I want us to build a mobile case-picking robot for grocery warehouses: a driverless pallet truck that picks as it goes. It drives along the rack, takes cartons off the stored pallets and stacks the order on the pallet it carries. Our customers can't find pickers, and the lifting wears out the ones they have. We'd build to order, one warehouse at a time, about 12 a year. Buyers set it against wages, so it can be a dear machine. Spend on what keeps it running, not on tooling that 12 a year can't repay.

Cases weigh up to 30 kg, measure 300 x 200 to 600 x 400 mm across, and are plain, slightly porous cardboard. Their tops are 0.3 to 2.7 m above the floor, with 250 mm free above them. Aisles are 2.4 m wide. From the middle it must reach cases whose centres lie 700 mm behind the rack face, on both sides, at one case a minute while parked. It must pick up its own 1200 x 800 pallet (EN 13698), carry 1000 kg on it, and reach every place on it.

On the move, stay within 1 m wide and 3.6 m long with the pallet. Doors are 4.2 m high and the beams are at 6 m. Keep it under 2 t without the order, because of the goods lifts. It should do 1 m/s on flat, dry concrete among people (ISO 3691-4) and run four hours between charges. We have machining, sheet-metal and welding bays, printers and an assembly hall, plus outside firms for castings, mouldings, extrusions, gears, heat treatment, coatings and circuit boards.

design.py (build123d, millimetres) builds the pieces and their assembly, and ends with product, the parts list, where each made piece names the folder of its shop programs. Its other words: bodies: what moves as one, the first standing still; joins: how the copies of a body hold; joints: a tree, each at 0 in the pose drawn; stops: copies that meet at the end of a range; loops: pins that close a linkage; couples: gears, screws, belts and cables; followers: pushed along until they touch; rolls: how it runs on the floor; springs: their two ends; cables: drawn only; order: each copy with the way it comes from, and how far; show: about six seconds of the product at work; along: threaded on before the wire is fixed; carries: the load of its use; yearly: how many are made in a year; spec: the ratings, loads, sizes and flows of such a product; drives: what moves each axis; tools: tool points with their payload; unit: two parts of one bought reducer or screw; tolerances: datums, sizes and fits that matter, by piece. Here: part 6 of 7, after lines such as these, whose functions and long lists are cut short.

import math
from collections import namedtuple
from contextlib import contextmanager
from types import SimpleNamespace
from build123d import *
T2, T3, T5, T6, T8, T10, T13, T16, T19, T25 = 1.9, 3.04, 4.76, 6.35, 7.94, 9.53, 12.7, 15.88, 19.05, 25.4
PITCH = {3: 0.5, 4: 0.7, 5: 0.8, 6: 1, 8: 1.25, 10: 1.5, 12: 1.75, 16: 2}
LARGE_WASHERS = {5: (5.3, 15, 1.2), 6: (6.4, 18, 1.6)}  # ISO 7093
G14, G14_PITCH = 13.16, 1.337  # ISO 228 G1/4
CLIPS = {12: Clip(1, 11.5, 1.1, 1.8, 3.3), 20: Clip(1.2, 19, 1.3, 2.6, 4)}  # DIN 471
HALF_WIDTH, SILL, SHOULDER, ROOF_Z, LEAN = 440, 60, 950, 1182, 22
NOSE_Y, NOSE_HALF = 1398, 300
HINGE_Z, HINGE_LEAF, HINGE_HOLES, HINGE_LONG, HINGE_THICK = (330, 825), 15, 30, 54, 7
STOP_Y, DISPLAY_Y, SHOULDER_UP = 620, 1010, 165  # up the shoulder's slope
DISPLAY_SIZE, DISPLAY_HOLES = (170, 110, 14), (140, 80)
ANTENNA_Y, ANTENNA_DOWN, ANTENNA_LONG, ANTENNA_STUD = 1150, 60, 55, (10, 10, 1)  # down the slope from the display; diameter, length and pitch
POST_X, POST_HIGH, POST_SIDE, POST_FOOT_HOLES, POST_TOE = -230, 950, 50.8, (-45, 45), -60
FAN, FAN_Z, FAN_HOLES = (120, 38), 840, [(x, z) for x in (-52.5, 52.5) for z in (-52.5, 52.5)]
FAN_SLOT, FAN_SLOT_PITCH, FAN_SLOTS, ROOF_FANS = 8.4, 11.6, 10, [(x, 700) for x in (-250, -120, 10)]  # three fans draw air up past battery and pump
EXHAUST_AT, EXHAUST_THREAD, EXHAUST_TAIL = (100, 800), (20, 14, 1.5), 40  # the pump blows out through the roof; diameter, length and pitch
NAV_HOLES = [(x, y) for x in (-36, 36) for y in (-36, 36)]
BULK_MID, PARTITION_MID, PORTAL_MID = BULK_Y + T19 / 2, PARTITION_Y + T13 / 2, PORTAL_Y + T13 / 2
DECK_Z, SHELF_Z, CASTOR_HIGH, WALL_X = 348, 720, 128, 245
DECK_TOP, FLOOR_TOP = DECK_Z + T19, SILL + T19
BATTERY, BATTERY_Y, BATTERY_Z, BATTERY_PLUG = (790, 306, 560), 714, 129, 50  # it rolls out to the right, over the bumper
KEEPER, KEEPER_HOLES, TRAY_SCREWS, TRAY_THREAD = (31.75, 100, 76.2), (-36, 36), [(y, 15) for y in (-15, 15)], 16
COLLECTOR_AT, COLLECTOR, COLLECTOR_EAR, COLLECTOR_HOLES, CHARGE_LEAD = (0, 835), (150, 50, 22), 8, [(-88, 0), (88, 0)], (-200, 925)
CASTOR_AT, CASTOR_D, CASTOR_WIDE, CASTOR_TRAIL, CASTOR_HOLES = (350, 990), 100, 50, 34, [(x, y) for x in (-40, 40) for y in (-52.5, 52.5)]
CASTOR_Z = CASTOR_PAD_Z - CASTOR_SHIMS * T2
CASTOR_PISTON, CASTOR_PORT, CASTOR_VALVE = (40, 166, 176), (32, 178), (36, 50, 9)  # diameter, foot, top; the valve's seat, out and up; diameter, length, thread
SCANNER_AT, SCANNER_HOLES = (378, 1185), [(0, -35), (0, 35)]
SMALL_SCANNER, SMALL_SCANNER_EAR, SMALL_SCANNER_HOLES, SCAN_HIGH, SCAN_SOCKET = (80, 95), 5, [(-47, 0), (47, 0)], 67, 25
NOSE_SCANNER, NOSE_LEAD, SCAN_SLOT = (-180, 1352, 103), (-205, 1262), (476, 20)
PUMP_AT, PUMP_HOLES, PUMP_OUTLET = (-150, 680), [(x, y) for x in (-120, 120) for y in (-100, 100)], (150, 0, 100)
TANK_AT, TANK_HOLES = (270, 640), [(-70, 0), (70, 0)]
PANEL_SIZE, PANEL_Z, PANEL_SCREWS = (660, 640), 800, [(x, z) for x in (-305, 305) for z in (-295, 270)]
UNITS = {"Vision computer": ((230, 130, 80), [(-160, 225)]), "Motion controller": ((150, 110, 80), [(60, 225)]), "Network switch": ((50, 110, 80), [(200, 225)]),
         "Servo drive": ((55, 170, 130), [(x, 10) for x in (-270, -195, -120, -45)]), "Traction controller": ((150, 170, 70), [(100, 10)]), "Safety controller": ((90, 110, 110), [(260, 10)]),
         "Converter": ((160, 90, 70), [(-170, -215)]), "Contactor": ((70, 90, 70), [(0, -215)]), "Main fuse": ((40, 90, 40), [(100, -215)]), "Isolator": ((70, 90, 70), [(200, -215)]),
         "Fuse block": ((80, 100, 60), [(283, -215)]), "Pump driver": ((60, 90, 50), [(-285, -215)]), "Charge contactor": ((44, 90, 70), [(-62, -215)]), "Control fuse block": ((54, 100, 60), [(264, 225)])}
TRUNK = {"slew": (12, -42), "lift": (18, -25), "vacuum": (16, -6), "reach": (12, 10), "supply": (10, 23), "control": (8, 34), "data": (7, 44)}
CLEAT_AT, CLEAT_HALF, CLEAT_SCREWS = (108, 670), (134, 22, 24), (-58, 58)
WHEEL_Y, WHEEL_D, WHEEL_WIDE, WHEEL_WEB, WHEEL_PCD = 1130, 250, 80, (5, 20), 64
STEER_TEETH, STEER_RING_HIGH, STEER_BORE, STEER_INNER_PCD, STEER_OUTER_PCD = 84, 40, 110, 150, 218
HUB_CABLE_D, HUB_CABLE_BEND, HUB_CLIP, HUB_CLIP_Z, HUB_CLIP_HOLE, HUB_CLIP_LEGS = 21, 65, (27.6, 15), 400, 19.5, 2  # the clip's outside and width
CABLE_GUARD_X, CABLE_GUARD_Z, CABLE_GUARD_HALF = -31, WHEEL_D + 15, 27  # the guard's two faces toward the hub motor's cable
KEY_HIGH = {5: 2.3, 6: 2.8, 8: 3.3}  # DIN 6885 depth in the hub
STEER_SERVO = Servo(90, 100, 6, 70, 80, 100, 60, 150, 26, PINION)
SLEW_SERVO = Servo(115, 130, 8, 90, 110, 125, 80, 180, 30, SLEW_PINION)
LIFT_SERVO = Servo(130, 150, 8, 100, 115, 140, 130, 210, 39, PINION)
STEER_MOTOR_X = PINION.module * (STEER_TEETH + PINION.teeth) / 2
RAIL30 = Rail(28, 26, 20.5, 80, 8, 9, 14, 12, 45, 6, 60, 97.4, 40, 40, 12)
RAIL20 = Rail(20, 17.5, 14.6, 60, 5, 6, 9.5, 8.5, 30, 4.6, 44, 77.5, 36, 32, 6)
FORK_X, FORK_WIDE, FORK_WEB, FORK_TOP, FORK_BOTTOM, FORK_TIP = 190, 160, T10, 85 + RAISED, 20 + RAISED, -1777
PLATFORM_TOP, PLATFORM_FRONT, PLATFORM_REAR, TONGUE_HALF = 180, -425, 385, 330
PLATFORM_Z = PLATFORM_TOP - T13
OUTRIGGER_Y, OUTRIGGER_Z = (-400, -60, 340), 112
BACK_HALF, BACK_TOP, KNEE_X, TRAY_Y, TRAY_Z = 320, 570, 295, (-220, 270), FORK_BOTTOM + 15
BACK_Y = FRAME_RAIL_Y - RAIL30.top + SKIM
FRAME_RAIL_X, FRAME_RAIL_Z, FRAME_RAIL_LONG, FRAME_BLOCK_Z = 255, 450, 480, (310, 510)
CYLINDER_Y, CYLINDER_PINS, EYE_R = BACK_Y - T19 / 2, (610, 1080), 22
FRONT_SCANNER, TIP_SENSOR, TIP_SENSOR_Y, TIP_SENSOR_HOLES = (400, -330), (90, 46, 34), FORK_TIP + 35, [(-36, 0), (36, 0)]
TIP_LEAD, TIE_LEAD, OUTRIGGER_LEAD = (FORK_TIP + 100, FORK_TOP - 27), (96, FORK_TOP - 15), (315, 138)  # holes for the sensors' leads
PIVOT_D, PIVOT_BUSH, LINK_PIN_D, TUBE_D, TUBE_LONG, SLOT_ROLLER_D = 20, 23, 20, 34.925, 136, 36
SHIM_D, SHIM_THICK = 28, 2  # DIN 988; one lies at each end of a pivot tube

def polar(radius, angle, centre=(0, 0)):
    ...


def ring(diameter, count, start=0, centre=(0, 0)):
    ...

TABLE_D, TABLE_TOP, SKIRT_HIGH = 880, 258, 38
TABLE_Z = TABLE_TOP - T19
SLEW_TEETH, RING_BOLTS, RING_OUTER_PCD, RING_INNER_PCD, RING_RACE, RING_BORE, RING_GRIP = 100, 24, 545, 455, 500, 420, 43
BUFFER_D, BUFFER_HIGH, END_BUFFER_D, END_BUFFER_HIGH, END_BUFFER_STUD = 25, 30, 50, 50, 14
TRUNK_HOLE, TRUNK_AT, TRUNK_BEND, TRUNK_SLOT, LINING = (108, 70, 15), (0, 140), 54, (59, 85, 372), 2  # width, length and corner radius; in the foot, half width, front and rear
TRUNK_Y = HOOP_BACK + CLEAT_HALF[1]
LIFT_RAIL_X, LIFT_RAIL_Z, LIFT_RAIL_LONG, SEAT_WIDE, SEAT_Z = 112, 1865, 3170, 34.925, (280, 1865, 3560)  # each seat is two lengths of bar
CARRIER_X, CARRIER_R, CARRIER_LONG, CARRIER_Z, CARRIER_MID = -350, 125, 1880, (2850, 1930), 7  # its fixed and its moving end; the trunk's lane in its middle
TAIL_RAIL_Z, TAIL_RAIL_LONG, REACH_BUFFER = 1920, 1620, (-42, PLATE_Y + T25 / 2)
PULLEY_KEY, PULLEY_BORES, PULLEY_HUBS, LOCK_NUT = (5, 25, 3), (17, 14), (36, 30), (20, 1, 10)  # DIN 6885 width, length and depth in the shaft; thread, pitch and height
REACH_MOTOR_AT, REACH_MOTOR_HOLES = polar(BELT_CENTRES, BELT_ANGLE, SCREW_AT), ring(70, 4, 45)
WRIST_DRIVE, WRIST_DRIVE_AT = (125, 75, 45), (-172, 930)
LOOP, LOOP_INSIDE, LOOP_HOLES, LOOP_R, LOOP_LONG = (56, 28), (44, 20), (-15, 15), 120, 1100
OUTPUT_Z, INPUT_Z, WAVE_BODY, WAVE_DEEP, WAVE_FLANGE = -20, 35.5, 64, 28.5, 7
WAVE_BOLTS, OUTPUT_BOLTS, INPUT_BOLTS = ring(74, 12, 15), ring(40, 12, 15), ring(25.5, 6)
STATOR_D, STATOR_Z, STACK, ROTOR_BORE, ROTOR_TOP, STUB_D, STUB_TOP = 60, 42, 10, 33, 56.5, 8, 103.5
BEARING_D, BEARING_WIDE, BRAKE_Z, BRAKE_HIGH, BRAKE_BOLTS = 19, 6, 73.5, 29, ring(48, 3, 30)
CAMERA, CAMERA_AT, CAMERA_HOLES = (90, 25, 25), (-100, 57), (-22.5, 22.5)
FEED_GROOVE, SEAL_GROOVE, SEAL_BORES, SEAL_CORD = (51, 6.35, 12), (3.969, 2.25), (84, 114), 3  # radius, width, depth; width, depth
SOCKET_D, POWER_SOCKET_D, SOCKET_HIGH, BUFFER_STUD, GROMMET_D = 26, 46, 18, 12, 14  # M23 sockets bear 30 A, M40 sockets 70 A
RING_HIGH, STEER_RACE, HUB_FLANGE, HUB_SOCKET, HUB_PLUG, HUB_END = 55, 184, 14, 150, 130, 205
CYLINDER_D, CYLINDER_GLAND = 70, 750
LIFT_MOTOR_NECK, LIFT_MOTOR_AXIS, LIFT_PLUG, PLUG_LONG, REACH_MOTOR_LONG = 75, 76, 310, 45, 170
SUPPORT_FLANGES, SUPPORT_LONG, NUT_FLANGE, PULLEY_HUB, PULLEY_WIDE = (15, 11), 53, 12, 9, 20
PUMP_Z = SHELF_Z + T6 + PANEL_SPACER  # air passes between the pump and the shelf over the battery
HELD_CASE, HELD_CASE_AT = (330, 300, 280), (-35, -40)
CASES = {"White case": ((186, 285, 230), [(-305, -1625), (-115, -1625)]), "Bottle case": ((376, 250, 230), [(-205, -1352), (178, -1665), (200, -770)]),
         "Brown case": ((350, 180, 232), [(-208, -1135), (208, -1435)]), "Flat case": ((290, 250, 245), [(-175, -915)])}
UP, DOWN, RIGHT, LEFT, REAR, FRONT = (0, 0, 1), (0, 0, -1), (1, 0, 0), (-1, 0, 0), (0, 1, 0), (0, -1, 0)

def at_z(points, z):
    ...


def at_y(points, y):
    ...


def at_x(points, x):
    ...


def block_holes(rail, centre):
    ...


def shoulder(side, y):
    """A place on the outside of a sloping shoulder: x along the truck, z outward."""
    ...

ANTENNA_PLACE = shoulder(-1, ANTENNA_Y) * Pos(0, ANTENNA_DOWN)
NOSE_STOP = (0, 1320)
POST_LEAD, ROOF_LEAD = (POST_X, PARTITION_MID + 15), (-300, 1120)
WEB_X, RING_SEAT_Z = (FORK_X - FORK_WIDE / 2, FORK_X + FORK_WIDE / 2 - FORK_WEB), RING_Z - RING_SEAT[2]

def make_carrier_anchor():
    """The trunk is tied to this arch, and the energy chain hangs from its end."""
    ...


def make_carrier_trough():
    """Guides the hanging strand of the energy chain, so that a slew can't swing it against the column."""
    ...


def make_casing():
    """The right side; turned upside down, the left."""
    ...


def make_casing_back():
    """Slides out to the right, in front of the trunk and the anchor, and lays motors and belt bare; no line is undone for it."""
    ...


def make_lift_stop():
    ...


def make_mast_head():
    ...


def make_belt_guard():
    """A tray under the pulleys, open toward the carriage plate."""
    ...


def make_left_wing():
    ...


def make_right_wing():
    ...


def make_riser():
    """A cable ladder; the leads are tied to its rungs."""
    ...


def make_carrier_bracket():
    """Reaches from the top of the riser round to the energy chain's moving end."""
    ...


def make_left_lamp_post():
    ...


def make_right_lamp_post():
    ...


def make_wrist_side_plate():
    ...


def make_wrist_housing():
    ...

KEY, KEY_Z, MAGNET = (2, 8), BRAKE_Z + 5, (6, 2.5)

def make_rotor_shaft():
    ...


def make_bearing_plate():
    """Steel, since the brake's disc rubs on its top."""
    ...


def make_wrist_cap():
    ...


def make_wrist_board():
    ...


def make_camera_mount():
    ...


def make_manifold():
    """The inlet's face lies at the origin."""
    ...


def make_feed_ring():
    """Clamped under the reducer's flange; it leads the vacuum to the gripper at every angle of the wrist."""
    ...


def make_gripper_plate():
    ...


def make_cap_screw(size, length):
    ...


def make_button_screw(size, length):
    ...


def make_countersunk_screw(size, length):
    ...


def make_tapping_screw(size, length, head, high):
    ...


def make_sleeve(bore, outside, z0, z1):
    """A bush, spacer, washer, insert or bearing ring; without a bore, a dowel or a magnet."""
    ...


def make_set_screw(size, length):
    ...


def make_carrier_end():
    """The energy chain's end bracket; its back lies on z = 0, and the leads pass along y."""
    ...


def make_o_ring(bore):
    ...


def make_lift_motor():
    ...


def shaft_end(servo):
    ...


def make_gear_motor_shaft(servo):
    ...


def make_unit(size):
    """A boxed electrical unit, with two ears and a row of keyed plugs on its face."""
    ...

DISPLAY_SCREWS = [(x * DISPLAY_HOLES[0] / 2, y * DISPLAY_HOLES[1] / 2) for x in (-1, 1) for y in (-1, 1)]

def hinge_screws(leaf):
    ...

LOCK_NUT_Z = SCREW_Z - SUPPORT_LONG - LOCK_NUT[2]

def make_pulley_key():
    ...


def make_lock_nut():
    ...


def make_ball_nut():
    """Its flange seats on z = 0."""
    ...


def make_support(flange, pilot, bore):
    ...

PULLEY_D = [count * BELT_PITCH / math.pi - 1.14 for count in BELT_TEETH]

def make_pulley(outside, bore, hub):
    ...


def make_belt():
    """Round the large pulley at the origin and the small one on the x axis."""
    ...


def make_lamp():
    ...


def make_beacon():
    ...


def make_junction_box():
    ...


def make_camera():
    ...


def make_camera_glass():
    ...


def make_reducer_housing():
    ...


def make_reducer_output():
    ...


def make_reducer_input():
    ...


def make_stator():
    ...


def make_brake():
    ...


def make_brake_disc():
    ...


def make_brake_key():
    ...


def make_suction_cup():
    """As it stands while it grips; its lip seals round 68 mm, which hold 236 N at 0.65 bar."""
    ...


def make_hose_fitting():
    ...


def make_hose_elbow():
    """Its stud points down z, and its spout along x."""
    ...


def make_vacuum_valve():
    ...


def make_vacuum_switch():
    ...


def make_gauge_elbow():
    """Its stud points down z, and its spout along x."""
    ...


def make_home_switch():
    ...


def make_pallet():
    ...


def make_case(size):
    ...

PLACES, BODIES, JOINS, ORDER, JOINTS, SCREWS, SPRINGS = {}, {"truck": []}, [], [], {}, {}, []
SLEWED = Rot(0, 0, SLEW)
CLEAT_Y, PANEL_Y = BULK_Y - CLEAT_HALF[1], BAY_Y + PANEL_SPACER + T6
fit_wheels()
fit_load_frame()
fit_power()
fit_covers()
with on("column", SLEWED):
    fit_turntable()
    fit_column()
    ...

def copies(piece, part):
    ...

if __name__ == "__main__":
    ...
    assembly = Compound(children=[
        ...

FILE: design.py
        *copies("Ball nut", make_ball_nut()),  # Ball nut
        *copies("Lock nut", make_lock_nut()),  # Lock nut
        *copies("Pulley key", make_pulley_key()),  # Pulley key
        *copies("Mast head", make_mast_head()),  # Mast head
        *copies("Floating support", make_support(SUPPORT_FLANGES[1], 9, 20.05)),  # Floating support
        *copies("Screw pulley", make_pulley(PULLEY_D[0], PULLEY_BORES[0], PULLEY_HUBS[0])),  # Screw pulley
        *copies("Set screw", make_set_screw(5, 6)),  # Set screw
        *copies("Motor pulley", make_pulley(PULLEY_D[1], PULLEY_BORES[1], PULLEY_HUBS[1])),  # Motor pulley
        *copies("Belt", make_belt()),  # Belt
        *copies("Belt guard", make_belt_guard()),  # Belt guard
        *copies("Washer 5", make_sleeve(*LARGE_WASHERS[5][:2], 0, LARGE_WASHERS[5][2])),  # Washer 5
        *copies("Lift motor", make_lift_motor()),  # Lift motor
        *copies("Lift motor shaft", make_gear_motor_shaft(LIFT_SERVO)),  # Lift motor shaft
        *copies("Lift stop", make_lift_stop()),  # Lift stop
        *copies("Casing", make_casing()),  # Casing
        *copies("Casing back", make_casing_back()),  # Casing back
        *copies("Carrier anchor", make_carrier_anchor()),  # Carrier anchor
        *copies("Carrier trough", make_carrier_trough()),  # Carrier trough
        *copies("Carrier end", make_carrier_end()),  # Carrier end
        *copies("Carrier bracket", make_carrier_bracket()),  # Carrier bracket
        *copies("Left wing", make_left_wing()),  # Left wing
        *copies("Riser", make_riser()),  # Riser
        *copies("Left lamp post", make_left_lamp_post()),  # Left lamp post
        *copies("Depth camera", make_camera()),  # Depth camera
        *copies("Depth camera glass", make_camera_glass()),  # Depth camera glass
        *copies("Light bar", make_lamp()),  # Light bar
        *copies("Beacon", make_beacon()),  # Beacon
        *copies("Junction box", make_junction_box()),  # Junction box
        *copies("Wrist drive", make_unit(WRIST_DRIVE)),  # Wrist drive
        *copies("Right wing", make_right_wing()),  # Right wing
        *copies("Right lamp post", make_right_lamp_post()),  # Right lamp post
        *copies("Wrist housing", make_wrist_housing()),  # Wrist housing
        *copies("Reducer housing", make_reducer_housing()),  # Reducer housing
        *copies("Reducer output", make_reducer_output()),  # Reducer output
        *copies("Reducer input", make_reducer_input()),  # Reducer input
        *copies("Feed ring", make_feed_ring()),  # Feed ring
        *copies("Home switch", make_home_switch()),  # Home switch
        *copies("Home magnet", make_sleeve(0, MAGNET[0], 0, MAGNET[1])),  # Home magnet
        *copies("Rotor shaft", make_rotor_shaft()),  # Rotor shaft
        *copies("Rotor", make_sleeve(ROTOR_BORE, 41.8, STATOR_Z - 2, STATOR_Z + STACK + 2)),  # Rotor
        *copies("Encoder magnet", make_sleeve(0, MAGNET[0], 0, MAGNET[1])),  # Encoder magnet
        *copies("Stator", make_stator()),  # Stator
        *copies("Bearing outer ring", make_sleeve(11.6, BEARING_D, 0, BEARING_WIDE)),  # Bearing outer ring
        *copies("Bearing inner ring", make_sleeve(STUB_D, 11.5, 0, BEARING_WIDE)),  # Bearing inner ring
        *copies("Bearing plate", make_bearing_plate()),  # Bearing plate
        *copies("Brake key", make_brake_key()),  # Brake key
        *copies("Brake", make_brake()),  # Brake
        *copies("Brake disc", make_brake_disc()),  # Brake disc
        *copies("Wrist cap", make_wrist_cap()),  # Wrist cap
        *copies("Wrist board", make_wrist_board()),  # Wrist board
        *copies("Board tapping screw", make_tapping_screw(2.9, 8, 5.5, 2.4)),  # Board tapping screw
        *copies("Camera mount", make_camera_mount()),  # Camera mount
        *copies("Insert", make_sleeve(4, 5, -8, 0)),  # Insert
        *copies("Manifold", make_manifold()),  # Manifold
        *copies("Hose fitting", make_hose_fitting()),  # Hose fitting
        *copies("Wrist side plate", make_wrist_side_plate()),  # Wrist side plate
        *copies("Vacuum valve", make_vacuum_valve()),  # Vacuum valve
        *copies("Vacuum switch", make_vacuum_switch()),  # Vacuum switch
        *copies("Gauge elbow", make_gauge_elbow()),  # Gauge elbow
        *copies("Hose elbow", make_hose_elbow()),  # Hose elbow
        *copies("Inner O-ring", make_o_ring(SEAL_BORES[0])),  # Inner O-ring
        *copies("Outer O-ring", make_o_ring(SEAL_BORES[1])),  # Outer O-ring
        *copies("Gripper plate", make_gripper_plate()),  # Gripper plate
        *copies("Suction cup", make_suction_cup()),  # Suction cup
        *copies("Duct plug", make_set_screw(8, 8)),  # Duct plug
        *copies("Pallet", make_pallet()),  # Pallet
        *copies("White case", make_case(CASES["White case"][0])),  # White case
        *copies("Bottle case", make_case(CASES["Bottle case"][0])),  # Bottle case
        *copies("Brown case", make_case(CASES["Brown case"][0])),  # Brown case
        *copies("Flat case", make_case(CASES["Flat case"][0])),  # Flat case
        *copies("Held case", make_case(HELD_CASE)),  # Held case
        *copies("Screw M10x30", make_cap_screw(10, 30)),  # Screw M10x30
        *copies("Screw M10x35", make_cap_screw(10, 35)),  # Screw M10x35
        *copies("Screw M8x20", make_cap_screw(8, 20)),  # Screw M8x20
        *copies("Screw M6x25", make_cap_screw(6, 25)),  # Screw M6x25
        *copies("Screw M6x20", make_cap_screw(6, 20)),  # Screw M6x20
        *copies("Screw M8x25", make_cap_screw(8, 25)),  # Screw M8x25
        *copies("Screw M6x12", make_cap_screw(6, 12)),  # Screw M6x12
        *copies("Button screw M6x12", make_button_screw(6, 12)),  # Button screw M6x12
        *copies("Screw M8x30", make_cap_screw(8, 30)),  # Screw M8x30
        *copies("Screw M6x55", make_cap_screw(6, 55)),  # Screw M6x55
        *copies("Screw M8x35", make_cap_screw(8, 35)),  # Screw M8x35
        *copies("Screw M5x10", make_cap_screw(5, 10)),  # Screw M5x10
        *copies("Screw M5x8", make_cap_screw(5, 8)),  # Screw M5x8
        *copies("Button screw M4x8", make_button_screw(4, 8)),  # Button screw M4x8
        *copies("Button screw M6x16", make_button_screw(6, 16)),  # Button screw M6x16
        *copies("Screw M6x16", make_cap_screw(6, 16)),  # Screw M6x16
        *copies("Countersunk screw M12x40", make_countersunk_screw(12, 40)),  # Countersunk screw M12x40
        *copies("Screw M6x40", make_cap_screw(6, 40)),  # Screw M6x40
        *copies("Screw M5x20", make_cap_screw(5, 20)),  # Screw M5x20
        *copies("Screw M5x16", make_cap_screw(5, 16)),  # Screw M5x16
        *copies("Screw M6x30", make_cap_screw(6, 30)),  # Screw M6x30
        *copies("Screw M4x25", make_cap_screw(4, 25)),  # Screw M4x25
        *copies("Screw M8x40", make_cap_screw(8, 40)),  # Screw M8x40
        *copies("Screw M8x80", make_cap_screw(8, 80)),  # Screw M8x80
        *copies("Screw M8x90", make_cap_screw(8, 90)),  # Screw M8x90
        *copies("Screw M8x45", make_cap_screw(8, 45)),  # Screw M8x45
        *copies("Screw M12x65", make_cap_screw(12, 65)),  # Screw M12x65
        *copies("Screw M5x40", make_cap_screw(5, 40)),  # Screw M5x40
        *copies("Screw M5x80", make_cap_screw(5, 80)),  # Screw M5x80
        *copies("Button screw M5x8", make_button_screw(5, 8)),  # Button screw M5x8
        *copies("Screw M16x35", make_cap_screw(16, 35)),  # Screw M16x35
        *copies("Screw M5x12", make_cap_screw(5, 12)),  # Screw M5x12
        *copies("Screw M3x35", make_cap_screw(3, 35)),  # Screw M3x35
        *copies("Screw M4x16", make_cap_screw(4, 16)),  # Screw M4x16
        *copies("Screw M3x25", make_cap_screw(3, 25)),  # Screw M3x25
        *copies("Screw M3x40", make_cap_screw(3, 40)),  # Screw M3x40
        *copies("Screw M3x12", make_cap_screw(3, 12)),  # Screw M3x12
        *copies("Screw M4x35", make_cap_screw(4, 35)),  # Screw M4x35
        *copies("Screw M4x45", make_cap_screw(4, 45)),  # Screw M4x45
        *copies("Screw M3x20", make_cap_screw(3, 20)),  # Screw M3x20
        *copies("Screw M10x25", make_cap_screw(10, 25)),  # Screw M10x25
        *copies("Button screw M4x10", make_button_screw(4, 10)),  # Button screw M4x10
        *copies("Screw M8x70", make_cap_screw(8, 70)),  # Screw M8x70
        *copies("Screw M6x50", make_cap_screw(6, 50)),  # Screw M6x50
        *copies("Button screw M4x6", make_button_screw(4, 6)),  # Button screw M4x6
        *copies("Button screw M5x10", make_button_screw(5, 10)),  # Button screw M5x10
        *copies("Button screw M5x6", make_button_screw(5, 6)),  # Button screw M5x6
        *copies("Screw M8x12", make_cap_screw(8, 12)),  # Screw M8x12
        *copies("Screw M3x16", make_cap_screw(3, 16)),  # Screw M3x16
    ])

# ======================================== product ========================================
ORANGE, OFF_WHITE, GREY, DARK, BLACK = "#f0620f paint", "#deddd0 paint", "#8d8f86 paint", "#26272a paint", "#141415 paint"
BLACK_ANODISED, ARM_ORANGE, ZINC = "#151516 anodised aluminium", "#c8440c paint", "zinc steel"
S355, DC01, ALUMINIUM = "structural steel S355", "steel DC01", "aluminium 6061-T6"


def made(material, finish, names):
    return {name: {"folder": name.lower().replace(" ", "_"), "material": material, "finish": finish} for name in names.split(", ")}


def bought(name, material, finish, grams, threads=None, **more):
    return {"bought": name, "material": material, "finish": finish, "grams": grams, **({"threads": threads} if threads else {}), **more}


def tapped(size, depth, way, points, pitch=None, male=False):
    return [{"male": male, "d": size, "pitch": pitch or PITCH[size], "from": [round(value, 3) for value in point], "to": [round(value + depth * step, 3) for value, step in zip(point, way)]} for point in points]


def stud(size, length, way=DOWN, pitch=None):
    return tapped(size, length, way, [(0, 0, 0)], pitch, True)


def hub_thread(k):
    start = PULLEY_BORES[k] / 2 + KEY_HIGH[5]
    return tapped(5, PULLEY_HUBS[k] / 2 - start, RIGHT, [(start, 0, PULLEY_HUB / 2)])


def rail_unit(name, block_name, rail, size, length, load, kg_per_m, block_grams):
    title = f"profile rail and carriage {size}, standard, {length} long, {load} kN"
    return {name: bought(title, "bearing steel", "ground steel", round(kg_per_m * length)),
            block_name: bought(title, "bearing steel", "ground steel", block_grams, tapped(rail.screw, rail.deep, DOWN, at_z(block_holes(rail, (0, 0)), rail.top)))}


def motor_unit(name, servo, title, grams):
    return {name: bought(title, "aluminium", BLACK, grams), name + " shaft": bought(title, "alloy steel", "bright steel", 500, tapped(8, 19, UP, [(0, 0, shaft_end(servo))]))}


SLEWING_RING = "sealed four-point slewing ring 500, outer gear module 6, 100 teeth"
STEERING_RING = "sealed four-point slewing ring 184, outer gear module 3, 84 teeth"
HUB_MOTOR = "hub gear motor 48 V 2 kW, planetary 30 to 1, spring brake, encoder"
CASTOR = "sprung stabiliser swivel castor with lockable hydraulic damper, top plate 135 x 110, 100 x 50 polyurethane, 600 kg; stroke 19, 150 N/mm, preload 1.1 kN"
BED = "steel conveyor roller 40 x 270, ball bearings, axle 12, 120 kg"
CYLINDER = "electro-hydraulic cylinder actuator 48 V 1.8 kW, 30 kN, stroke 120, load-holding valve, stroke sensor"
BALL_SCREW = "ball screw and nut 25 x 25, thread 1830 long, 12 kN, end machined for FK20 and keyed"
FIXED_SUPPORT = "ball screw support unit FK20, paired angular contact bearings"
REACH_MOTOR = "servo motor 48 V 600 W, 1.9 N m, spring brake, absolute encoder, outboard bearing, keyed shaft"
REDUCER = "hollow-shaft strain wave reducer, size 17, ratio 100, 24 N m, with crossed roller bearing"
TORQUE_MOTOR = "frameless servo motor 48 V, 0.5 N m, stator 60 x 10, potted, with Hall sensors"
BRAKE = "holding brake 24 V 9 W, spring-applied, 1 N m, 56 across"
STOP = "mushroom stop switch for a 22.3 hole, latching, two opening contacts"
ANTENNA = "stub antenna 2.4 and 5 GHz, M10 x 1 stud with nut, coaxial lead"
HINGE, QUARTER_TURN, DEPTH_CAMERA = "die-cast cabinet hinge 46 x 54, M5", "quarter-turn cabinet latch, vibration-proof with a sprung detent, grip 18, cam 42", "stereo depth camera, USB 3, 5 V 3.5 W"

PIECES = {
    **made(S355, DARK, "Bulkhead, Partition, Portal, Battery floor, Shelf, Deck, Wheel wall, Castor plate, Castor pad, Cylinder lug, Cowl spacer, Battery keeper"),
    **made(S355, DARK, "Partition brace, Post pad, Wheel guard, Gear guard, Roller bar, Scanner shelf"),
    **made("wear steel 450 HB", DARK, "Slot plate"),
    **made(S355, DARK, "Wheel fork plate, Wheel fork cheek, Wheel fork rib, Cable guard, Turntable, Skirt half, Stop block, Bumper, Pull rod"),
    **made(S355, OFF_WHITE, "Left front panel, Right front panel"),
    **made(DC01, OFF_WHITE, "Left rear panel, Right rear panel, Door, Right door, Hatch, Battery hatch, Front cover, Corner post, Nose cover, Nose lid, Roof"),
    **made("galvanised steel DX51D", ZINC, "Pallet guard, Access cover, Castor shim"),
    **made(S355, GREY, "Sensor post, Sensor post foot, Sensor post top, Platform, Ring seat, Fork web, Outer fork web, Fork top, Pallet stop, Outrigger, Fork tie, Trunk tray, Back plate, Knee"),
    **made(S355, ZINC, "Wheel arm plate, Lever plate, Crank plate, Pivot tube, End washer"),
    **made("alloy steel 42CrMo4", "ground steel", "Pivot pin, Link pin, Load axle, Slot roller, Chain pin"),
    **made("case-hardening steel 16MnCr5", "blackened steel", "Pinion, Slew pinion"),
    **made("steel C45", "steel", "Rack, Bearing plate"),
    **made(S355, "ground steel", "Frame rail seat, Frame block seat, Nut arm"),
    **made("stainless steel 303", "stainless steel", "Rotor shaft"),  # not magnetic, for the encoder's magnet
    **made("wear steel 450 HB", "blackened steel", "Outer track, Inner track"),
    **made(S355, ORANGE, "Left upright, Right upright, Rail seat, Upper rail seat, Rack seat, Left gusset, Right gusset, Column foot, Hoop, Column head, Lifting lug"),
    **made(DC01, DARK, "Casing, Casing back, Sight cover, Carrier trough, Reach trough"),
    **made(S355, BLACK, "Riser, Left wing, Right wing, Carrier anchor, Carrier bracket"),
    **made(ALUMINIUM, BLACK_ANODISED, "Lift stop, Carriage plate, Cheek, Cheek tie, Mast, Guide bar, Mast head, Trough arm, Reach bracket, Right lamp post"),
    **made(ALUMINIUM, BLACK_ANODISED, "Head link, Wrist side plate, Wrist housing, Feed ring, Gripper plate"),
    **made("acetal (POM)", "black plastic", "Side guide"),
    **made(ALUMINIUM, ARM_ORANGE, "Link, Tail link"),
    **made(ALUMINIUM, "aluminium", "Manifold, Left lamp post, Electrical panel"),
    **made("PA12", "#deddd0 plastic", "Post cap"),
    **made("PA12", "#18181a plastic", "Wrist cap, Camera mount, Belt guard, Saddle, Lead duct, Cleat half"),
    **made("FR4", "green", "Wrist board"),
    **SCREWS,
    "Cap tapping screw": {"bought": "TAPPING 4.2x13"}, "Board tapping screw": {"bought": "TAPPING 2.9x8"}, "Set screw": {"bought": "ISO4026 M5x6"}, "Insert": {"bought": "INSERT M4x8"},
    "Foot dowel": {"bought": "ISO2338 10x32"}, "Track dowel": {"bought": "ISO2338 6x24"}, "Wing dowel": {"bought": "ISO2338 6x24"},
    "Encoder magnet": {"bought": "MAGNET 6x2.5"}, "Home magnet": {"bought": "MAGNET 6x2.5"},
    "Inner O-ring": {"bought": f"ORING {SEAL_BORES[0]}x{SEAL_CORD}"}, "Outer O-ring": {"bought": f"ORING {SEAL_BORES[1]}x{SEAL_CORD}"},  # NBR, greased
    "Bearing outer ring": {"bought": "BEARING 698"}, "Bearing inner ring": {"bought": "BEARING 698"},
    **{f"Circlip {shaft}": bought(f"shaft circlip DIN 471 {shaft} x {clip.thick}, groove {clip.groove} x {clip.slot}", "spring steel", "blackened spring steel", shaft / 20, flexible=True) for shaft, clip in CLIPS.items()},
    "Panel spacer": bought("aluminium spacer 6.4 x 12 x 10", "aluminium", "aluminium", 2),
    "Pivot bush": bought("wrapped composite bush 20 x 23 x 30", "steel, bronze and PTFE", "steel", 23),
    "Shim ring": bought(f"shim ring {PIVOT_D} x {SHIM_D} x {SHIM_THICK}, steel, DIN 988", "steel strip, cold rolled", "steel", 4.7),
    "Rod bush": bought("wrapped composite bush 20 x 23 x 25", "steel, bronze and PTFE", "steel", 19),
    "Duct plug": {"bought": "ISO4026 M8x8"},
    **{f"Washer {size}": bought(f"large washer ISO 7093, {' x '.join(map(str, washer))}", "steel", ZINC, size - 3.4) for size, washer in LARGE_WASHERS.items()},
    "Chain bush": bought("wrapped composite bush 12 x 14 x 20", "steel, bronze and PTFE", "steel", 6),
    "Track roller": bought("needle track roller NATR12 PP, 12 x 32 x 15", "bearing steel", "bright steel", 66),
    "Load roller": bought("pallet truck load roller 82 x 100, polyurethane, ball bearings, bore 20, 800 kg", "polyurethane on steel", "#8a3a1a plastic", 1500),
    "Grommet": bought("cable grommet for a 14 hole, cable 7 to 8", "rubber", "black rubber", 2),
    "Cable clip": bought("P-clip 21 mm, band 15 wide, rubber-lined steel, M6", "zinc steel", ZINC, 17),
    "Deck grommet": bought("cable grommet for a 40 hole in 19 plate", "rubber", "black rubber", 8), "Rib grommet": bought("cable grommet for a 20 hole in 19 plate", "rubber", "black rubber", 4),
    "Turntable lining": bought("rubber edge protector for 19 plate, 330 long", "rubber", "black rubber", 20),
    "Buffer": bought("rubber buffer 25 x 30, M6 stud", "rubber", "black rubber", 25, stud(6, BUFFER_STUD)),
    "End buffer": bought("cellular polyurethane buffer 50 x 50, M10 stud, 150 J", "polyurethane rubber", "black rubber", 95, stud(10, END_BUFFER_STUD)),
    "Hole plug": bought("ribbed hole plug for a 24 hole", "LDPE", "black plastic", 2),
    "Carrier end": bought(f"energy chain 90 x 25 inside, radius {CARRIER_R}, {CARRIER_LONG} long, hanging: end bracket with strain relief", "PA6", "black plastic", 90),
    "Reach carrier end": bought(f"energy chain 44 x 20 inside, radius {LOOP_R}, {LOOP_LONG} long, standing: steel end bracket with strain relief", "zinc steel", ZINC, 120,
                                tapped(4, (LOOP[1] - LOOP_INSIDE[1]) / 2, UP, [(x, 0, 0) for x in LOOP_HOLES])),
    **rail_unit("Frame rail", "Frame block", RAIL30, 30, FRAME_RAIL_LONG, 38.7, 4.47, 880),
    **rail_unit("Lift rail", "Lift block", RAIL30, 30, LIFT_RAIL_LONG, 38.7, 4.47, 880),
    **rail_unit("Tail rail", "Tail block", RAIL20, 20, TAIL_RAIL_LONG, 17.8, 2.21, 300),
    **motor_unit("Steering motor", STEER_SERVO, "servo gear motor 48 V 400 W, planetary 100 to 1, spring brake, absolute encoder", 4500),
    **motor_unit("Slew motor", SLEW_SERVO, "servo gear motor 48 V 750 W, planetary 80 to 1, spring brake 1 N m, absolute encoder", 9500),
    **motor_unit("Lift motor", LIFT_SERVO, "right-angle servo gear motor 48 V 1.5 kW, planetary 20 to 1, spring brake, absolute encoder", 17000),
    "Steering ring gear": bought(STEERING_RING, "bearing steel", "blackened steel", 6300, tapped(10, 18, UP, at_z(ring(STEER_OUTER_PCD, 8, 22.5), -STEER_RING_HIGH))),
    "Steering ring inner": bought(STEERING_RING, "bearing steel", "blackened steel", 5000, tapped(10, 18, DOWN, at_z(ring(STEER_INNER_PCD, 8, 22.5), 0))),
    "Slewing ring gear": bought(SLEWING_RING, "bearing steel", "blackened steel", 33000),
    "Slewing ring inner": bought(SLEWING_RING, "bearing steel", "blackened steel", 25000, tapped(12, 24, DOWN, at_z(ring(RING_INNER_PCD, RING_BOLTS), TABLE_Z - PLATFORM_TOP))),
    "Hub motor": bought(HUB_MOTOR, "cast iron", BLACK, 13000),
    "Hub motor output": bought(HUB_MOTOR, "alloy steel", "bright steel", 2000, tapped(10, 18, UP, at_z(ring(WHEEL_PCD, 6), WHEEL_WEB[1]))),
    "Drive wheel": bought("drive wheel 250 x 80, polyurethane on cast iron, 1400 kg", "polyurethane on cast iron", "#8a3a1a plastic", 9000),
    "Castor top": bought(CASTOR, "steel", BLACK, 3100, tapped(16, CASTOR_VALVE[2] + 1, FRONT, [(0, *CASTOR_PORT)], 1.5)),
    "Castor plunger": bought(CASTOR, "steel", "bright steel", 1300), "Castor spring": bought(CASTOR, "spring steel", "blackened spring steel", 800),
    "Castor fork": bought(CASTOR, "zinc steel", ZINC, 450), "Castor wheel": bought(CASTOR, "polyurethane on steel", "#8a3a1a plastic", 1100),
    "Castor valve": bought("2/2 hydraulic cartridge seat valve M16 x 1.5, normally closed, tight both ways, coil 24 V 14 W", "steel", BLACK, 220, stud(16, CASTOR_VALVE[2], pitch=1.5)),
    "Lift cylinder": bought(CYLINDER, "steel", BLACK, 13500), "Lift cylinder rod": bought(CYLINDER, "steel", "chrome", 1700),
    "Battery": bought("lead-gel traction battery 48 V 210 Ah, with DIN 160 A plug and handle", "lead in a steel tray", "#303338 paint", 300000, tapped(8, TRAY_THREAD, LEFT, at_x(TRAY_SCREWS, BATTERY[0] / 2))),
    "Battery roller": bought(BED, "steel", ZINC, 520), "Battery roller axle": bought(BED, "steel", "bright steel", 260),
    "Charging collector": bought("current collector for floor charging contacts, two poles, 48 V 100 A", "PA6 and copper", "black plastic", 700),
    "Charge contactor": bought("contactor 48 V 100 A, coil 24 V", "PA6", "black plastic", 400),
    "Vacuum pump": bought("dry vane vacuum pump 48 V 750 W, 25 m3/h", "cast iron", "#6d7074 paint", 24000),
    "Vacuum tank": bought("vacuum reservoir 2.5 l with filter and check valve", "steel", "#6d7074 paint", 1900),
    "Silencer": bought("sintered exhaust silencer M20 x 1.5", "brass", "brass", 60, stud(*EXHAUST_THREAD[:2], pitch=EXHAUST_THREAD[2])),
    "Hose tail": bought("hose fitting M20 x 1.5 female, 16 mm hose", "brass", "nickel", 70, tapped(*EXHAUST_THREAD[:2], DOWN, [(0, 0, 0)], EXHAUST_THREAD[2])),
    "Vision computer": bought("fanless industrial computer 24 V 120 W", "aluminium", BLACK_ANODISED, 2600),
    "Motion controller": bought("EtherCAT motion controller 24 V 15 W with 16 inputs and outputs", "PC-ABS", "grey plastic", 600),
    "Network switch": bought("Ethernet switch with wireless client, 24 V 6 W", "aluminium", "aluminium", 400),
    "Servo drive": bought("servo drive 48 V 40 A, 100 A peak, safe stop 1, safe torque off, safe brake output", "aluminium", BLACK_ANODISED, 1100),
    "Traction controller": bought("traction and pump controller 48 V 250 A, safe stop 1, safe torque off, safe brake output", "aluminium", "aluminium", 1900),
    "Safety controller": bought("safety controller 24 V 10 W, two channels, with delayed outputs", "PC-ABS", "#e8c400 plastic", 500),
    "Converter": bought("DC converter 48 V to 24 V 480 W", "aluminium", "aluminium", 1200),
    "Contactor": bought("main contactor 48 V 200 A, coil 24 V", "PA6", "black plastic", 600),
    "Main fuse": bought("fuse 160 A 80 V in its holder", "PA6", "black plastic", 150),
    "Fuse block": bought("fuse block 58 V on three bus bars, with fuses of 50, 30, 25, 20, 15, 15 and 10 A", "PA6", "black plastic", 500),
    "Control fuse block": bought("fuse block 32 V, eight ways, with fuses of 2 to 7.5 A", "PA6", "black plastic", 200),
    "Pump driver": bought("DC motor driver 48 V 30 A", "aluminium", "aluminium", 450),

    "Fan": bought("axial fan 120 x 38, 24 V 7 W, 170 m3/h, metal frame, with finger guard", "aluminium", BLACK, 390, tapped(4, 10, UP, at_z(FAN_HOLES, 0))),
    "Isolator": bought("battery isolator switch 48 V 250 A", "PA6", "#c0281e plastic", 350),
    "Wrist drive": bought("servo drive 48 V 8 A, 20 A peak, safe stop 1, safe torque off, safe brake output, with I/O and a USB extender", "aluminium", "#2a2422 paint", 420),
    "Safety scanner": bought("safety laser scanner 24 V 7 W, 275 degrees", "aluminium", "#2f9e6a paint", 1100, tapped(6, 10, UP, at_z(SCANNER_HOLES, 0))),
    "Small scanner": bought("compact safety laser scanner 24 V 4 W, 270 degrees, field 5 m", "aluminium", BLACK, 600),
    "Tip sensor": bought("safety radar sensor 24 V 3 W, 100 x 30 degrees, field 4 m", "PA6", "black plastic", 170),
    "Navigation laser": bought("navigation laser scanner 24 V 12 W, 360 degrees", "aluminium", BLACK, 1400, tapped(6, 12, UP, at_z(NAV_HOLES, 0))),
    "Display": bought("touch panel 7 inch, 24 V 8 W", "aluminium and glass", BLACK, 450, tapped(5, 8, UP, at_z(DISPLAY_SCREWS, 0))),
    "Antenna": bought(ANTENNA, "brass and TPE", "grey plastic", 25, stud(*ANTENNA_STUD[:2], pitch=ANTENNA_STUD[2])),
    "Antenna nut": bought(ANTENNA, "brass", "nickel", 4, tapped(ANTENNA_STUD[0], 5, DOWN, [(0, 0, -T2)], ANTENNA_STUD[2])),
    "Stop button": bought(STOP, "PA6", "red plastic", 28, stud(22, 13, pitch=1.5)),
    "Stop contacts": bought(STOP, "PA6", "grey plastic", 32, tapped(22, 12, DOWN, [(0, 0, -T2)], 1.5)),
    "Hinge frame leaf": bought(HINGE, "zinc", BLACK, 55, tapped(5, HINGE_THICK, UP, at_z(hinge_screws(-1), 0))),
    "Hinge door leaf": bought(HINGE, "zinc", BLACK, 45, tapped(5, HINGE_THICK, UP, at_z(hinge_screws(1), 0))),
    "Latch housing": bought(QUARTER_TURN, "zinc", BLACK, 30, stud(22, 18, pitch=1.5)), "Latch nut": bought(QUARTER_TURN, "steel", ZINC, 9, tapped(22, 5, DOWN, [(0, 0, -T2)], 1.5)),
    "Latch insert": bought(QUARTER_TURN, "zinc", BLACK, 22), "Latch cam": bought(QUARTER_TURN, "steel", ZINC, 26),
    "Ball screw": bought(BALL_SCREW, "bearing steel", "bright steel", 6500, tapped(LOCK_NUT[0], LOCK_NUT[2] + 3, UP, [(0, 0, LOCK_NUT_Z - 1)], LOCK_NUT[1], True)), "Ball nut": bought(BALL_SCREW, "bearing steel", "bright steel", 700),
    "Fixed support": bought(FIXED_SUPPORT, "steel", "blackened steel", 750), "Fixed support bearing": bought(FIXED_SUPPORT, "bearing steel", "bright steel", 150),
    "Lock nut": bought("bearing lock nut M20 x 1, self-locking", "steel", "blackened steel", 40, tapped(LOCK_NUT[0], LOCK_NUT[2], UP, [(0, 0, 0)], LOCK_NUT[1])),
    "Pulley key": bought("parallel key DIN 6885 A 5 x 5 x 25", "steel C45", "steel", 4.7),
    "Floating support": bought("ball screw support unit FF20, deep groove bearing", "steel", "blackened steel", 380),
    "Reach motor": bought(REACH_MOTOR, "aluminium", BLACK, 2200, tapped(6, 10, UP, at_z(REACH_MOTOR_HOLES, 0))), "Reach motor shaft": bought(REACH_MOTOR, "alloy steel", "bright steel", 80),
    "Screw pulley": bought("timing pulley HTD 5M, 60 teeth, 15 mm belt, bore 17 with keyway", "aluminium", "aluminium", 390, hub_thread(0)),
    "Motor pulley": bought("timing pulley HTD 5M, 20 teeth, 15 mm belt, bore 14 with keyway", "aluminium", "aluminium", 45, hub_thread(1)),
    "Belt": bought("timing belt round-tooth 5 mm, 15 wide, endless, 400 long, 80 teeth", "rubber", "black rubber", 23, flexible=True),
    "Light bar": bought("LED light bar 24 V 8 W", "aluminium and PC", "white plastic", 160),
    "Beacon": bought("LED beacon 24 V 3 W, M6 stud", "PC", "#a8281c plastic", 140, stud(6, BUFFER_STUD)),
    "Junction box": bought("junction box with two M8 sockets, 24 V", "PA6", "black plastic", 30),
    "Depth camera": bought(DEPTH_CAMERA, "aluminium", "aluminium", 66, tapped(3, 5, UP, [(x, 0, 0) for x in CAMERA_HOLES])), "Depth camera glass": bought(DEPTH_CAMERA, "glass", "black plastic", 6),
    "Reducer housing": bought(REDUCER, "alloy steel", "blackened steel", 680),
    "Reducer output": bought(REDUCER, "bearing steel", "bright steel", 200, tapped(3, 4.5, UP, at_z(OUTPUT_BOLTS, OUTPUT_Z))),
    "Reducer input": bought(REDUCER, "alloy steel", "bright steel", 120, tapped(3, 4.5, DOWN, at_z(INPUT_BOLTS, INPUT_Z))),
    "Stator": bought(TORQUE_MOTOR, "laminated silicon steel and copper", "copper", 140), "Rotor": bought(TORQUE_MOTOR, "steel ring with neodymium magnets", "nickel", 54),
    "Brake": bought(BRAKE, "mild steel S235", ZINC, 305), "Brake disc": bought(BRAKE, "steel hub, aluminium disc with linings", "black linings", 25),
    "Brake key": bought("parallel key DIN 6885 A 2 x 2 x 8", "steel C45", "steel", 0.2),
    "Suction cup": bought("vacuum suction cup 80 mm, flat, polyurethane, G1/4 male with sealing ring and mesh filter, open bore, 236 N", "polyurethane rubber", "#d85a18 rubber", 53, stud(G14, 9.5, UP, G14_PITCH)),
    "Hose fitting": bought("push-in pneumatic fitting G1/4, 12 mm tube, straight, with sealing ring", "brass", "nickel", 41, stud(G14, 7, pitch=G14_PITCH)),
    "Hose elbow": bought("push-in pneumatic fitting G1/4, 12 mm tube, long swivel elbow, with sealing ring", "brass", "nickel", 62, stud(G14, 7, pitch=G14_PITCH)),
    "Vacuum valve": bought("3/2 vacuum solenoid valve 24 V 4 W, normally open, push-in ports 16 and 12 mm", "aluminium", "#14203c paint", 190),
    "Vacuum switch": bought("vacuum switch with display, 24 V 1 W, 4 mm push-in port", "PC-ABS", "#8e1a20 plastic", 40),
    "Gauge elbow": bought("push-in pneumatic fitting M5, 4 mm tube, swivel elbow, with sealing ring", "brass", "nickel", 6, stud(5, 3.5)),
    "Home switch": bought("Hall switch in a block housing, 24 V, three wires", "PA6", "black plastic", 12),
    "Pallet": bought("plastic pallet 1200 x 800", "HDPE", "#77796f plastic", 14000, prop=True),
    "Held case": bought("case of goods 330 x 300 x 280", "cardboard", "#b98a55 card", 8000, prop=True),
    **{name: bought(f"case of goods {' x '.join(map(str, CASES[name][0]))}", "cardboard", f"{colour} card", 5300, prop=True)
       for name, colour in zip(CASES, ("#dcdad6", "#3fa58c", "#b98a55", "#e4e2e0"))},
}

# Supply
#   48 V, 160 A: battery, main fuse, isolator, contactor (200 A); 25 mm2 leads out and back. The traction controller's minus stud is the star point.
#   Charging, 60 A: floor collector, charge contactor (an output of the motion controller), main fuse; 25 mm2.
#   Fuse block, behind the contactor, one lead a drive: lift 50 A (10 mm2), slew 25 A and reach 20 A (4 mm2), steering 15 A, wrist 10 A. Ahead of it, so that a stop drops no case: pump driver 30 A, converter 15 A.
#   24 V, 20 A: converter, then the control fuse block, with a fuse each for computer, controllers, switch, drives and brakes, fans, and the wrist drive with its lamps and valve.
#   The wrist drive's supply cable holds both rails. 5 V, 0.05 A: the wrist board's regulator.
# Loads, each with its driver and cable (a hybrid cable holds phases, brake pair and encoder pairs)
#   Hub motor 50 A, 130 A peak: traction controller, hybrid cable of 21 (10 mm2), M40 plug. Cylinder 45 A for 3 s: the same, 14 (6 mm2), M40. Vacuum pump 20 A: pump driver, 12.
#   Four fans, 0.3 A each: control fuse block, 4. The three in the roof move 340 m3/h and the pump blows outside, so the cabinet runs 8 K over the hall.
#   Two castor valves, 0.6 A each: outputs of the motion controller, 5; they are open only while the truck drives.
#   Lift motor 36 A, 90 A peak: servo drive 1, hybrid cable of 18 (6 mm2), M40 plug.
#   Reach motor 15 A, 45 A peak: drive 2. Slew motor 19 A, 55 A peak: drive 3. Steering motor 10 A, 30 A peak: drive 4. Each a hybrid cable of 12 (2.5 mm2), M23 plug.
#   Wrist motor 5.5 A, 16 A peak, its Hall sensors and its brake (0.4 A): wrist drive, hybrid cable of 9. Encoder, home switch, valve and vacuum switch: wrist board, cable of 5 to the wrist drive.
#   The wrist turns to its home switch after each start; its motor's encoder counts on from there. The other axes' encoders are absolute, over all their turns.
#   Depth cameras: USB 3 to the wrist drive's extender, the wrist's by an active optical drag-chain cable with supply cores of 0.5 mm2; then the data cable to the computer.
#   Light bars and beacon: outputs of the wrist drive.
#   Three stop buttons, five scanners (two at the sides, one in the nose, two under the platform) and two fork tip sensors: two channels of the safety controller, which also feeds them.
#   Together they see all round the truck and its pallet, out beyond the arm's reach; with the forks leading it drives at 0.3 m/s.
#   Every stop is of category 1 (IEC 60204-1): the safety controller has each drive brake on its own ramp, and tells the motion controller; the control cable carries this and the bus to the wrist drive.
#   After 0.7 s it takes the torque off all drives, whose safe brake outputs then let the brakes close, and drops the contactor. The fields allow for the 14 degrees that the slew runs on.
#   The slew's ramp is 75 degrees/s2, in work and in a stop: at full reach 30 kg then tip the cups with 13 N m, of the 31 that they hold. If the supply fails, its brake gives 400 N m at the ring, and 16 at the cups.
#   Navigation laser and display: network switch, with 24 V in the same cable. Antenna: network switch, coaxial lead of 3.
# The trunk's lines are made for torsion and for energy chains. The hose's bore of 12 holds 0.65 bar at the cups while 4 m3/h leak through the cardboard.
# The cups have no valves, so one open cup takes the pump's whole flow and the manifold falls to 0.25 bar. The vacuum switch reports a grip from 0.6 bar, which takes all four; only then does the lift start.
# Ties hold the cables to the frames, the anchor, the riser's rungs, the mast, the reach's trough, the tray and the links; they are left out
CABLES = []
RUBBER, RED, GREY_PVC, BLUE = "black rubber", "#b02018 plastic", "#a8a8a4 plastic", "#1f5fd0 plastic"


def run(body, *points, place=Location()):
    return [(body, (place * Pos(*point)).position) for point in points]


def turning(body, *points):
    return run(body, *points, place=SLEWED)


def sweep_of(radius, start, end, centre):
    """Points along a cable's bend, from one angle to the other."""
    steps = math.ceil(abs(end - start) / 30)
    return [polar(radius, start + (end - start) * k / steps, centre) for k in range(steps + 1)]


def cable(diameter, finish, *runs):
    bodies, points = zip(*[station for part in runs for station in part])
    ways = [(b - a).normalized() for a, b in zip(points, points[1:])]
    CABLES.append({"d": diameter, "finish": finish, "through": [[body, [round(v, 1) for v in point], [round(v, 3) for v in (before + after).normalized()]]
                                                                for body, point, before, after in zip(bodies, points, ways[:1] + ways, ways + ways[-1:])]})


def plug(piece, dx=0, dz=0, copy=0, out=1050):
    """From a unit's plug out to where the leads cross the panel."""
    size, spots = UNITS[piece]
    x, z = spots[copy]
    return run("truck", (x + dx, PANEL_Y + size[2], PANEL_Z + z + dz), (x + dx, out, PANEL_Z + z + dz))


def wire_panel():
    for x, y, colour, end in ((372, -15, RED, plug("Main fuse", 0, -12, out=1000)), (392, 15, RUBBER, plug("Traction controller", 50, -30, out=1010))):
        y, plug_top, over = y + BATTERY_Y + BATTERY_PLUG, BATTERY_Z + BATTERY[2] - 50, SHELF_Z - 15
        cable(11, colour, run("truck", (410, y, plug_top), (410, y, over - 36), (409, y + 11, over - 11), (406, y + 38, over), (x + 6, 860, over), (x, 910, over), (x - 60, 1040, 680)), end[::-1])
    for step, colour, end in ((7, RED, plug("Charge contactor", 0, -14, out=1010)), (-7, RUBBER, plug("Traction controller", 50, 30, out=1050))):
        (x, y), start, low = CHARGE_LEAD, COLLECTOR_AT[1] + COLLECTOR[1] / 2, SILL - 15
        cable(11, colour, run("truck", (step - 40, start, low), (step - 52, y - 38 + step, low), (-90, y - 22 + step, low), (x + 40, y + step, low), (x + 12, y + step, low + 12), (x, y + step, low + 40),
                              (x, y + step, DECK_Z), (x, y + step, DECK_TOP + 30), (x + 30, 1040 + step, 470)), end[::-1])
    for k, (size, colour, start, end) in enumerate((
            (11, RED, ("Main fuse", 0, 12), ("Isolator", -15, 0)), (11, RED, ("Isolator", 15, 12), ("Contactor", 15, 12)), (11, RED, ("Contactor", -15, 12), ("Traction controller", -50, -30)),
            (8, RED, ("Isolator", 15, -12), ("Fuse block", -26, -18)), (11, RED, ("Contactor", -15, -10), ("Fuse block", -26, 0)), (11, RUBBER, ("Traction controller", 25, -30), ("Fuse block", -26, 18)),
            (11, RED, ("Charge contactor", 0, 14), ("Main fuse", 0, 0)), (6, GREY_PVC, ("Motion controller", 35, 15), ("Charge contactor", 0, 0)),
            (8, RUBBER, ("Fuse block", -12, -18), ("Converter", 50, -12)), (10, RUBBER, ("Fuse block", -12, 0), ("Pump driver", 12, -12)), (6, GREY_PVC, ("Motion controller", -50, -15), ("Pump driver", 12, 12)),
            *((size, RUBBER, ("Fuse block", dx, dz), ("Servo drive", 0, -30, k)) for k, (size, dx, dz) in enumerate(((14, 26, 18), (10, 26, -18), (10, 10, -18), (10, 10, 18)))),
            (8, GREY_PVC, ("Converter", 0, 12), ("Control fuse block", 14, -18)), (6, GREY_PVC, ("Control fuse block", 0, -18), ("Fuse block", -10, 18)),
            (6, GREY_PVC, ("Control fuse block", 14, 0), ("Network switch", 0, -18)), (6, GREY_PVC, ("Motion controller", 20, -15), ("Traction controller", -25, 0)),
            (6, GREY_PVC, ("Control fuse block", -14, 18), ("Vision computer", -80, 0)), (6, GREY_PVC, ("Control fuse block", -14, 0), ("Motion controller", -50, 0)),
            (6, GREY_PVC, ("Control fuse block", -14, -18), ("Safety controller", -25, -18)),
            (6, GREY_PVC, ("Safety controller", 0, -18), ("Contactor", 0, -14)), (6, GREY_PVC, ("Safety controller", -25, 0), ("Traction controller", 55, 0)),
            (6, GREY_PVC, ("Safety controller", -25, 18), ("Servo drive", 12, 30, 3)), *((6, GREY_PVC, ("Servo drive", -12, 30, k + 1), ("Servo drive", 12, 30, k)) for k in range(3)),
            (6, GREY_PVC, ("Motion controller", -20, -15), ("Servo drive", -12, 30, 0)), (6, GREY_PVC, ("Motion controller", 50, 0), ("Network switch", -10, 0)),
            (6, GREY_PVC, ("Vision computer", 80, 15), ("Network switch", -10, 18)))):
        low = max(UNITS[name][1][0][1] for name in (start[0], end[0])) < 0  # these pass in front of the steering motor
        out = (1002 if low else 1064) + 7 * (k % 5)
        first, last = plug(*start, out=out), plug(*end, out=out)
        span = last[-1][1] - first[-1][1]
        cable(size, colour, first, [("truck", first[-1][1] + span / 2 + Vector(0, 30))] if low and span.length > 300 else [], last[::-1])


def wire_truck():
    top = DECK_TOP + STEER_SERVO.gear_long + STEER_SERVO.long + SOCKET_HIGH
    cable(12, RUBBER, plug("Servo drive", copy=3, out=1080), run("truck", (STEER_MOTOR_X - 20, WHEEL_Y, top + 110), (STEER_MOTOR_X, WHEEL_Y, top + 40), (STEER_MOTOR_X, WHEEL_Y, top)))
    bend, drop, low = HUB_CABLE_BEND, CABLE_GUARD_X + HUB_CLIP[0] / 2, CABLE_GUARD_Z + HUB_CABLE_D / 2 + 1
    cable(HUB_CABLE_D, RUBBER, plug("Traction controller", -10, -30, out=1040), run("truck", (88, 1150, 780), (75, 1232, 752), (45, 1255, 690), (10, 1215, 625), (drop + 4, 1150, 565), (drop, WHEEL_Y, 490)),
          run("wheel fork", (drop, 0, HUB_CLIP_Z + 20), (drop, 0, HUB_CLIP_Z - 20), *at_y(sweep_of(bend, 180, 270, (drop + bend, low + bend)), 0), *at_z(sweep_of(bend, 270, 360, (HUB_SOCKET - bend, bend))[:-1], low),
              *at_x(sweep_of(bend, 90, 0, (HUB_PLUG - bend, low - bend)), HUB_SOCKET), (HUB_SOCKET, HUB_PLUG, WHEEL_D / 2 + PLUG_LONG), place=Pos(0, WHEEL_Y)))
    pump = Pos(*PUMP_AT, PUMP_Z)
    cable(4, RUBBER, plug("Control fuse block", 14, 18, out=1090), run("truck", (200, 1190, 900), (100, NOSE_Y - 35, FAN_Z - 25), (FAN[0] / 2, NOSE_Y - 20, FAN_Z - 30)))
    for k, (x, y) in enumerate(ROOF_FANS):
        lane, end = -362 + 5 * k, (x, y + FAN[0] / 2, ROOF_Z - FAN[1] / 2)
        cable(4, RUBBER, plug("Control fuse block", 5 * k - 5, 18, out=1110 + 5 * k), run("truck", (225, 1150 + 5 * k, 1040), (-200, 1150 + 5 * k, 1000), (lane, 1010, 870), (lane, 910, 845), (lane, 860, 846), (lane + 4, 825, 890), (lane + 50, 815, 1080),
                                                                                     (x - 25, end[1] + 50, end[2] - 20), (x, end[1] + 20, end[2]), end))
    cable(16, BLUE, run("truck", PUMP_OUTLET, (160, 0, 100), (197, 4, 116), (218, 18, 160), place=pump), run("truck", (95, 785, 1050), *((*EXHAUST_AT, ROOF_Z - EXHAUST_TAIL - z) for z in (30, 0))))
    cable(12, RUBBER, plug("Pump driver", -12, 0, out=1000), run("truck", (-365, 1010, 760), (-375, 950, 820), (-375, 850, 820), (-300, 760, 980)), run("truck", (-55, 0, 245), (-55, 0, 200), place=pump))
    pack = (-CYLINDER_D - 6, CYLINDER_Y)
    cable(14, RUBBER, plug("Traction controller", -25, 30, out=1100), run("truck", (-345, 1085, 860), (-378, 950, 780), (-378, 850, 780), (-350, 660, 775), (-290, 590, 772), (-200, 572, 768), (-150, 535, 754), (-112, 508, 744),
                                                                          (-85, 491, 756), (*pack, 784), (*pack, CYLINDER_PINS[1] - 270 - SOCKET_HIGH)))
    cable(16, BLUE, run("truck", (75, 0, 205), (75, 0, 260), place=pump), run("truck", (100, 670, 1120)), run("truck", (0, 0, 360), (0, 0, 305), place=Pos(*TANK_AT, SHELF_Z + T6)))
    for side in (-1, 1):
        x, y = side * SCANNER_AT[0], SCANNER_AT[1]
        cable(7, RUBBER, run("truck", (x, y - 50 - SOCKET_HIGH, CASTOR_HIGH + T13 + 30), (x, y - 92, CASTOR_HIGH + T13 + 34), (x, y - 90, DECK_Z), (x, y - 95, 700)), plug("Safety controller", 25, 9 * side - 9, out=1090)[::-1])
        coil = (side * (CASTOR_AT[0] + CASTOR_VALVE[0] / 2), CASTOR_AT[1] + CASTOR_PORT[0] + CASTOR_VALVE[1] / 2, CASTOR_Z + CASTOR_PORT[1])
        cable(5, RUBBER, run("truck", coil, (x - side * 2, coil[1] + 2, coil[2]), (x + side * 9, coil[1] + 18, coil[2] + 1), (x + side * 9, y - 100, coil[2] + 10), (x + side * 9, y - 92, DECK_Z), (x + side * 9, y - 92, DECK_TOP + 30),
                             (x + side * 9, y - 70, 900), (side * 300, y - 60, 990)), plug("Motion controller", 10 + 15 * side, 0, out=1115)[::-1])
        cable(6, RUBBER, run("truck", (0, 0, -47), (0, 0, -70), place=shoulder(side, STOP_Y)), run("truck", (side * 385, 780, 900), (side * 395, 876, 843), (side * 390, 1000, 870), (side * 330, 1105, 930)),
              plug("Safety controller", 10 + 10 * side, 18, out=1105)[::-1])
    cable(6, RUBBER, run("truck", (*NOSE_STOP, SHOULDER + T2 - 47), (*NOSE_STOP, 870), (200, 1200, 820)), plug("Safety controller", out=1090)[::-1])
    cable(6, RUBBER, run("truck", (0, 0, -SOCKET_HIGH), (0, 0, -45), place=shoulder(-1, DISPLAY_Y)), run("truck", (-100, 1090, 1110)), plug("Network switch", 10, 18, out=1090)[::-1])
    cable(3, RUBBER, run("truck", (0, 0, -ANTENNA_STUD[1]), (0, 0, -35), place=ANTENNA_PLACE), run("truck", (-280, 1165, 1070), (120, 1150, 1090)), plug("Network switch", 0, 9, out=1100)[::-1])
    laser = ROOF_Z + T3 + 2 * T6 + POST_HIGH - 5
    cable(7, RUBBER, run("truck", (POST_X, PARTITION_MID, laser), (POST_X, PARTITION_MID, laser - 60), (*POST_LEAD, ROOF_Z + 40), (*POST_LEAD, ROOF_Z + 8), (*POST_LEAD, ROOF_Z - 8), (POST_X, POST_LEAD[1] + 2, ROOF_Z - 22), (POST_X + 20, 950, 1130), (100, 1060, 1130)),
          plug("Network switch", 10, 0, out=1075)[::-1])
    cable(8, RUBBER, plug("Motion controller", 10, 15, out=1100), run("truck", (-250, 1125, 1100), (*ROOF_LEAD, ROOF_Z - 20), (*ROOF_LEAD, ROOF_Z), (*ROOF_LEAD, ROOF_Z + 20), (-330, 1115, 1240), (-395, 1090, 1190), (-452, 1060, 950), (-450, 1040, 560), (-450, 985, 430),
                                                                      (-450, 925, 560), (-452, 890, 950)), run("truck", (-DISPLAY_SIZE[0] / 2 - 30, 0, 7), (-DISPLAY_SIZE[0] / 2, 0, 7), place=shoulder(-1, DISPLAY_Y)))


def wire_sensors():
    """From the load frame the leads run up the bulkhead, with slack for its stroke, and through the pump bay."""
    (scanner_x, scanner_y), (rib_x, rib_z), (web_y, web_z), (tie_x, tie_z) = FRONT_SCANNER, OUTRIGGER_LEAD, TIP_LEAD, TIE_LEAD
    reach, lip, tip = SMALL_SCANNER[0] / 2 + SOCKET_HIGH, WEB_X[0] - 6, (FORK_X, TIP_SENSOR_Y + TIP_SENSOR[1] / 2 + 10, FORK_TOP - T10 - TIP_SENSOR[2] / 2)
    socket = (scanner_x - reach, scanner_y, PLATFORM_Z - SCAN_SOCKET)
    from_scanner = [socket, (socket[0] - 5, *socket[1:]), (rib_x + 6, scanner_y + 7, rib_z + 2), (rib_x, scanner_y + 25, rib_z), *((rib_x, y, rib_z) for y in (-200, *OUTRIGGER_Y[1:], 440)), (290, 505, rib_z + 5)]
    from_tip = [tip, (FORK_X - 6, tip[1] + 14, web_z), (FORK_X - 25, web_y - 10, web_z), (WEB_X[0] + 20, web_y - 6, web_z), (WEB_X[0] + FORK_WEB / 2, web_y, web_z), (lip - 1, web_y + 14, web_z + 3), (lip, web_y + 45, tie_z),
                *((lip, y, tie_z) for y in (web_y + 120, -600, -520)), (tie_x, PLATFORM_FRONT - 20, tie_z), (tie_x, PLATFORM_FRONT + 40, tie_z), (tie_x + 4, 0, tie_z), (tie_x + 4, BACK_Y - 20, tie_z), (115, BACK_Y + 20, tie_z + 10)]
    for side in (-1, 1):
        for size, x, z, dz, start in ((7, 218, 745, 9, from_scanner), (5, 209, 757, -9, from_tip)):
            rise = [(x + (22 if size > 5 else -30), 527, 160), (x, 530, 215), (x, 530, 400), (x, 530, 760), (x + 3, 540, z + 45), (x + 25, 568, z + 55), (x + 110, 575, z + 55), (x + 150, 700, z + 15), (355, 850, z), (355, 940, z), (350, 1060, z + 30)]
            cable(size, RUBBER, run("load frame", *[(side * x, y, z) for x, y, z in start]), run("truck", *[(side * x, y, z) for x, y, z in rise]),
                  plug("Safety controller", 12 * side, dz, out=1110)[::-1])
    x, y, z = NOSE_SCANNER
    cable(7, RUBBER, run("truck", (x, y - reach, z + SCAN_SOCKET), (x - 2, y - reach - 12, z + SCAN_SOCKET + 2), (x - 15, NOSE_LEAD[1] + 3, z + 50), (*NOSE_LEAD, z + 100), (*NOSE_LEAD, DECK_Z), (*NOSE_LEAD, DECK_TOP + 40), (-120, 1240, 640), (180, 1180, 790)),
          plug("Safety controller", 34, 18, out=1100)[::-1])


def trunk(x):
    """From the pump bay down the bulkhead and along the tray. From its last tie there 0.9 m run free, round a bow and back to the turntable, and take the slew's twist."""
    (middle, cleat), tray, bow = CLEAT_AT, TRAY_Z + T3 + 10, 56
    round_bow = [(x, *polar(bow, angle, (-115, tray + bow))) for angle in range(270, 89, -45)]
    bend, low = TRUNK_BEND, TABLE_TOP + LINING + TRUNK["lift"][0] / 2 + 0.5
    through_table = [*sweep_of(bend, 270, 320, (TRUNK_AT[1] - 66, TABLE_TOP)), *sweep_of(bend, 140, 90, (TRUNK_AT[1] + 34, low - bend)), *sweep_of(bend, 270, 360, (TRUNK_Y - bend, low + bend))]
    return (run("truck", (middle + x + 25, 630, 785), (middle + x + 10, 573, 781), (middle + x + 3, CLEAT_Y + 16, 765), *((middle + x, CLEAT_Y, cleat + z) for z in (55, 15, -15, -45)), (52 + x, CLEAT_Y + 2, 230), (48 + x, CLEAT_Y + 2, 155),
                (42 + x, 502, 112), (35 + x, 460, 94))
            + run("load frame", (8 + x, 330, tray + 2), (x, TRAY_Y[1] - 20, tray), (x, -50, tray), *round_bow[:3])
            + turning("column", *round_bow[3:], (x, -40, 200), *at_x(through_table, x)))


def to_trunk(start, x):
    z = 790 + x
    return start + run("truck", (330, 1110, z - 40), (380, 1000, z), (380, 920, z), (372, 850, z), (290 + x / 2, 785, 795), (185 + x, 720, 790)) + trunk(x)
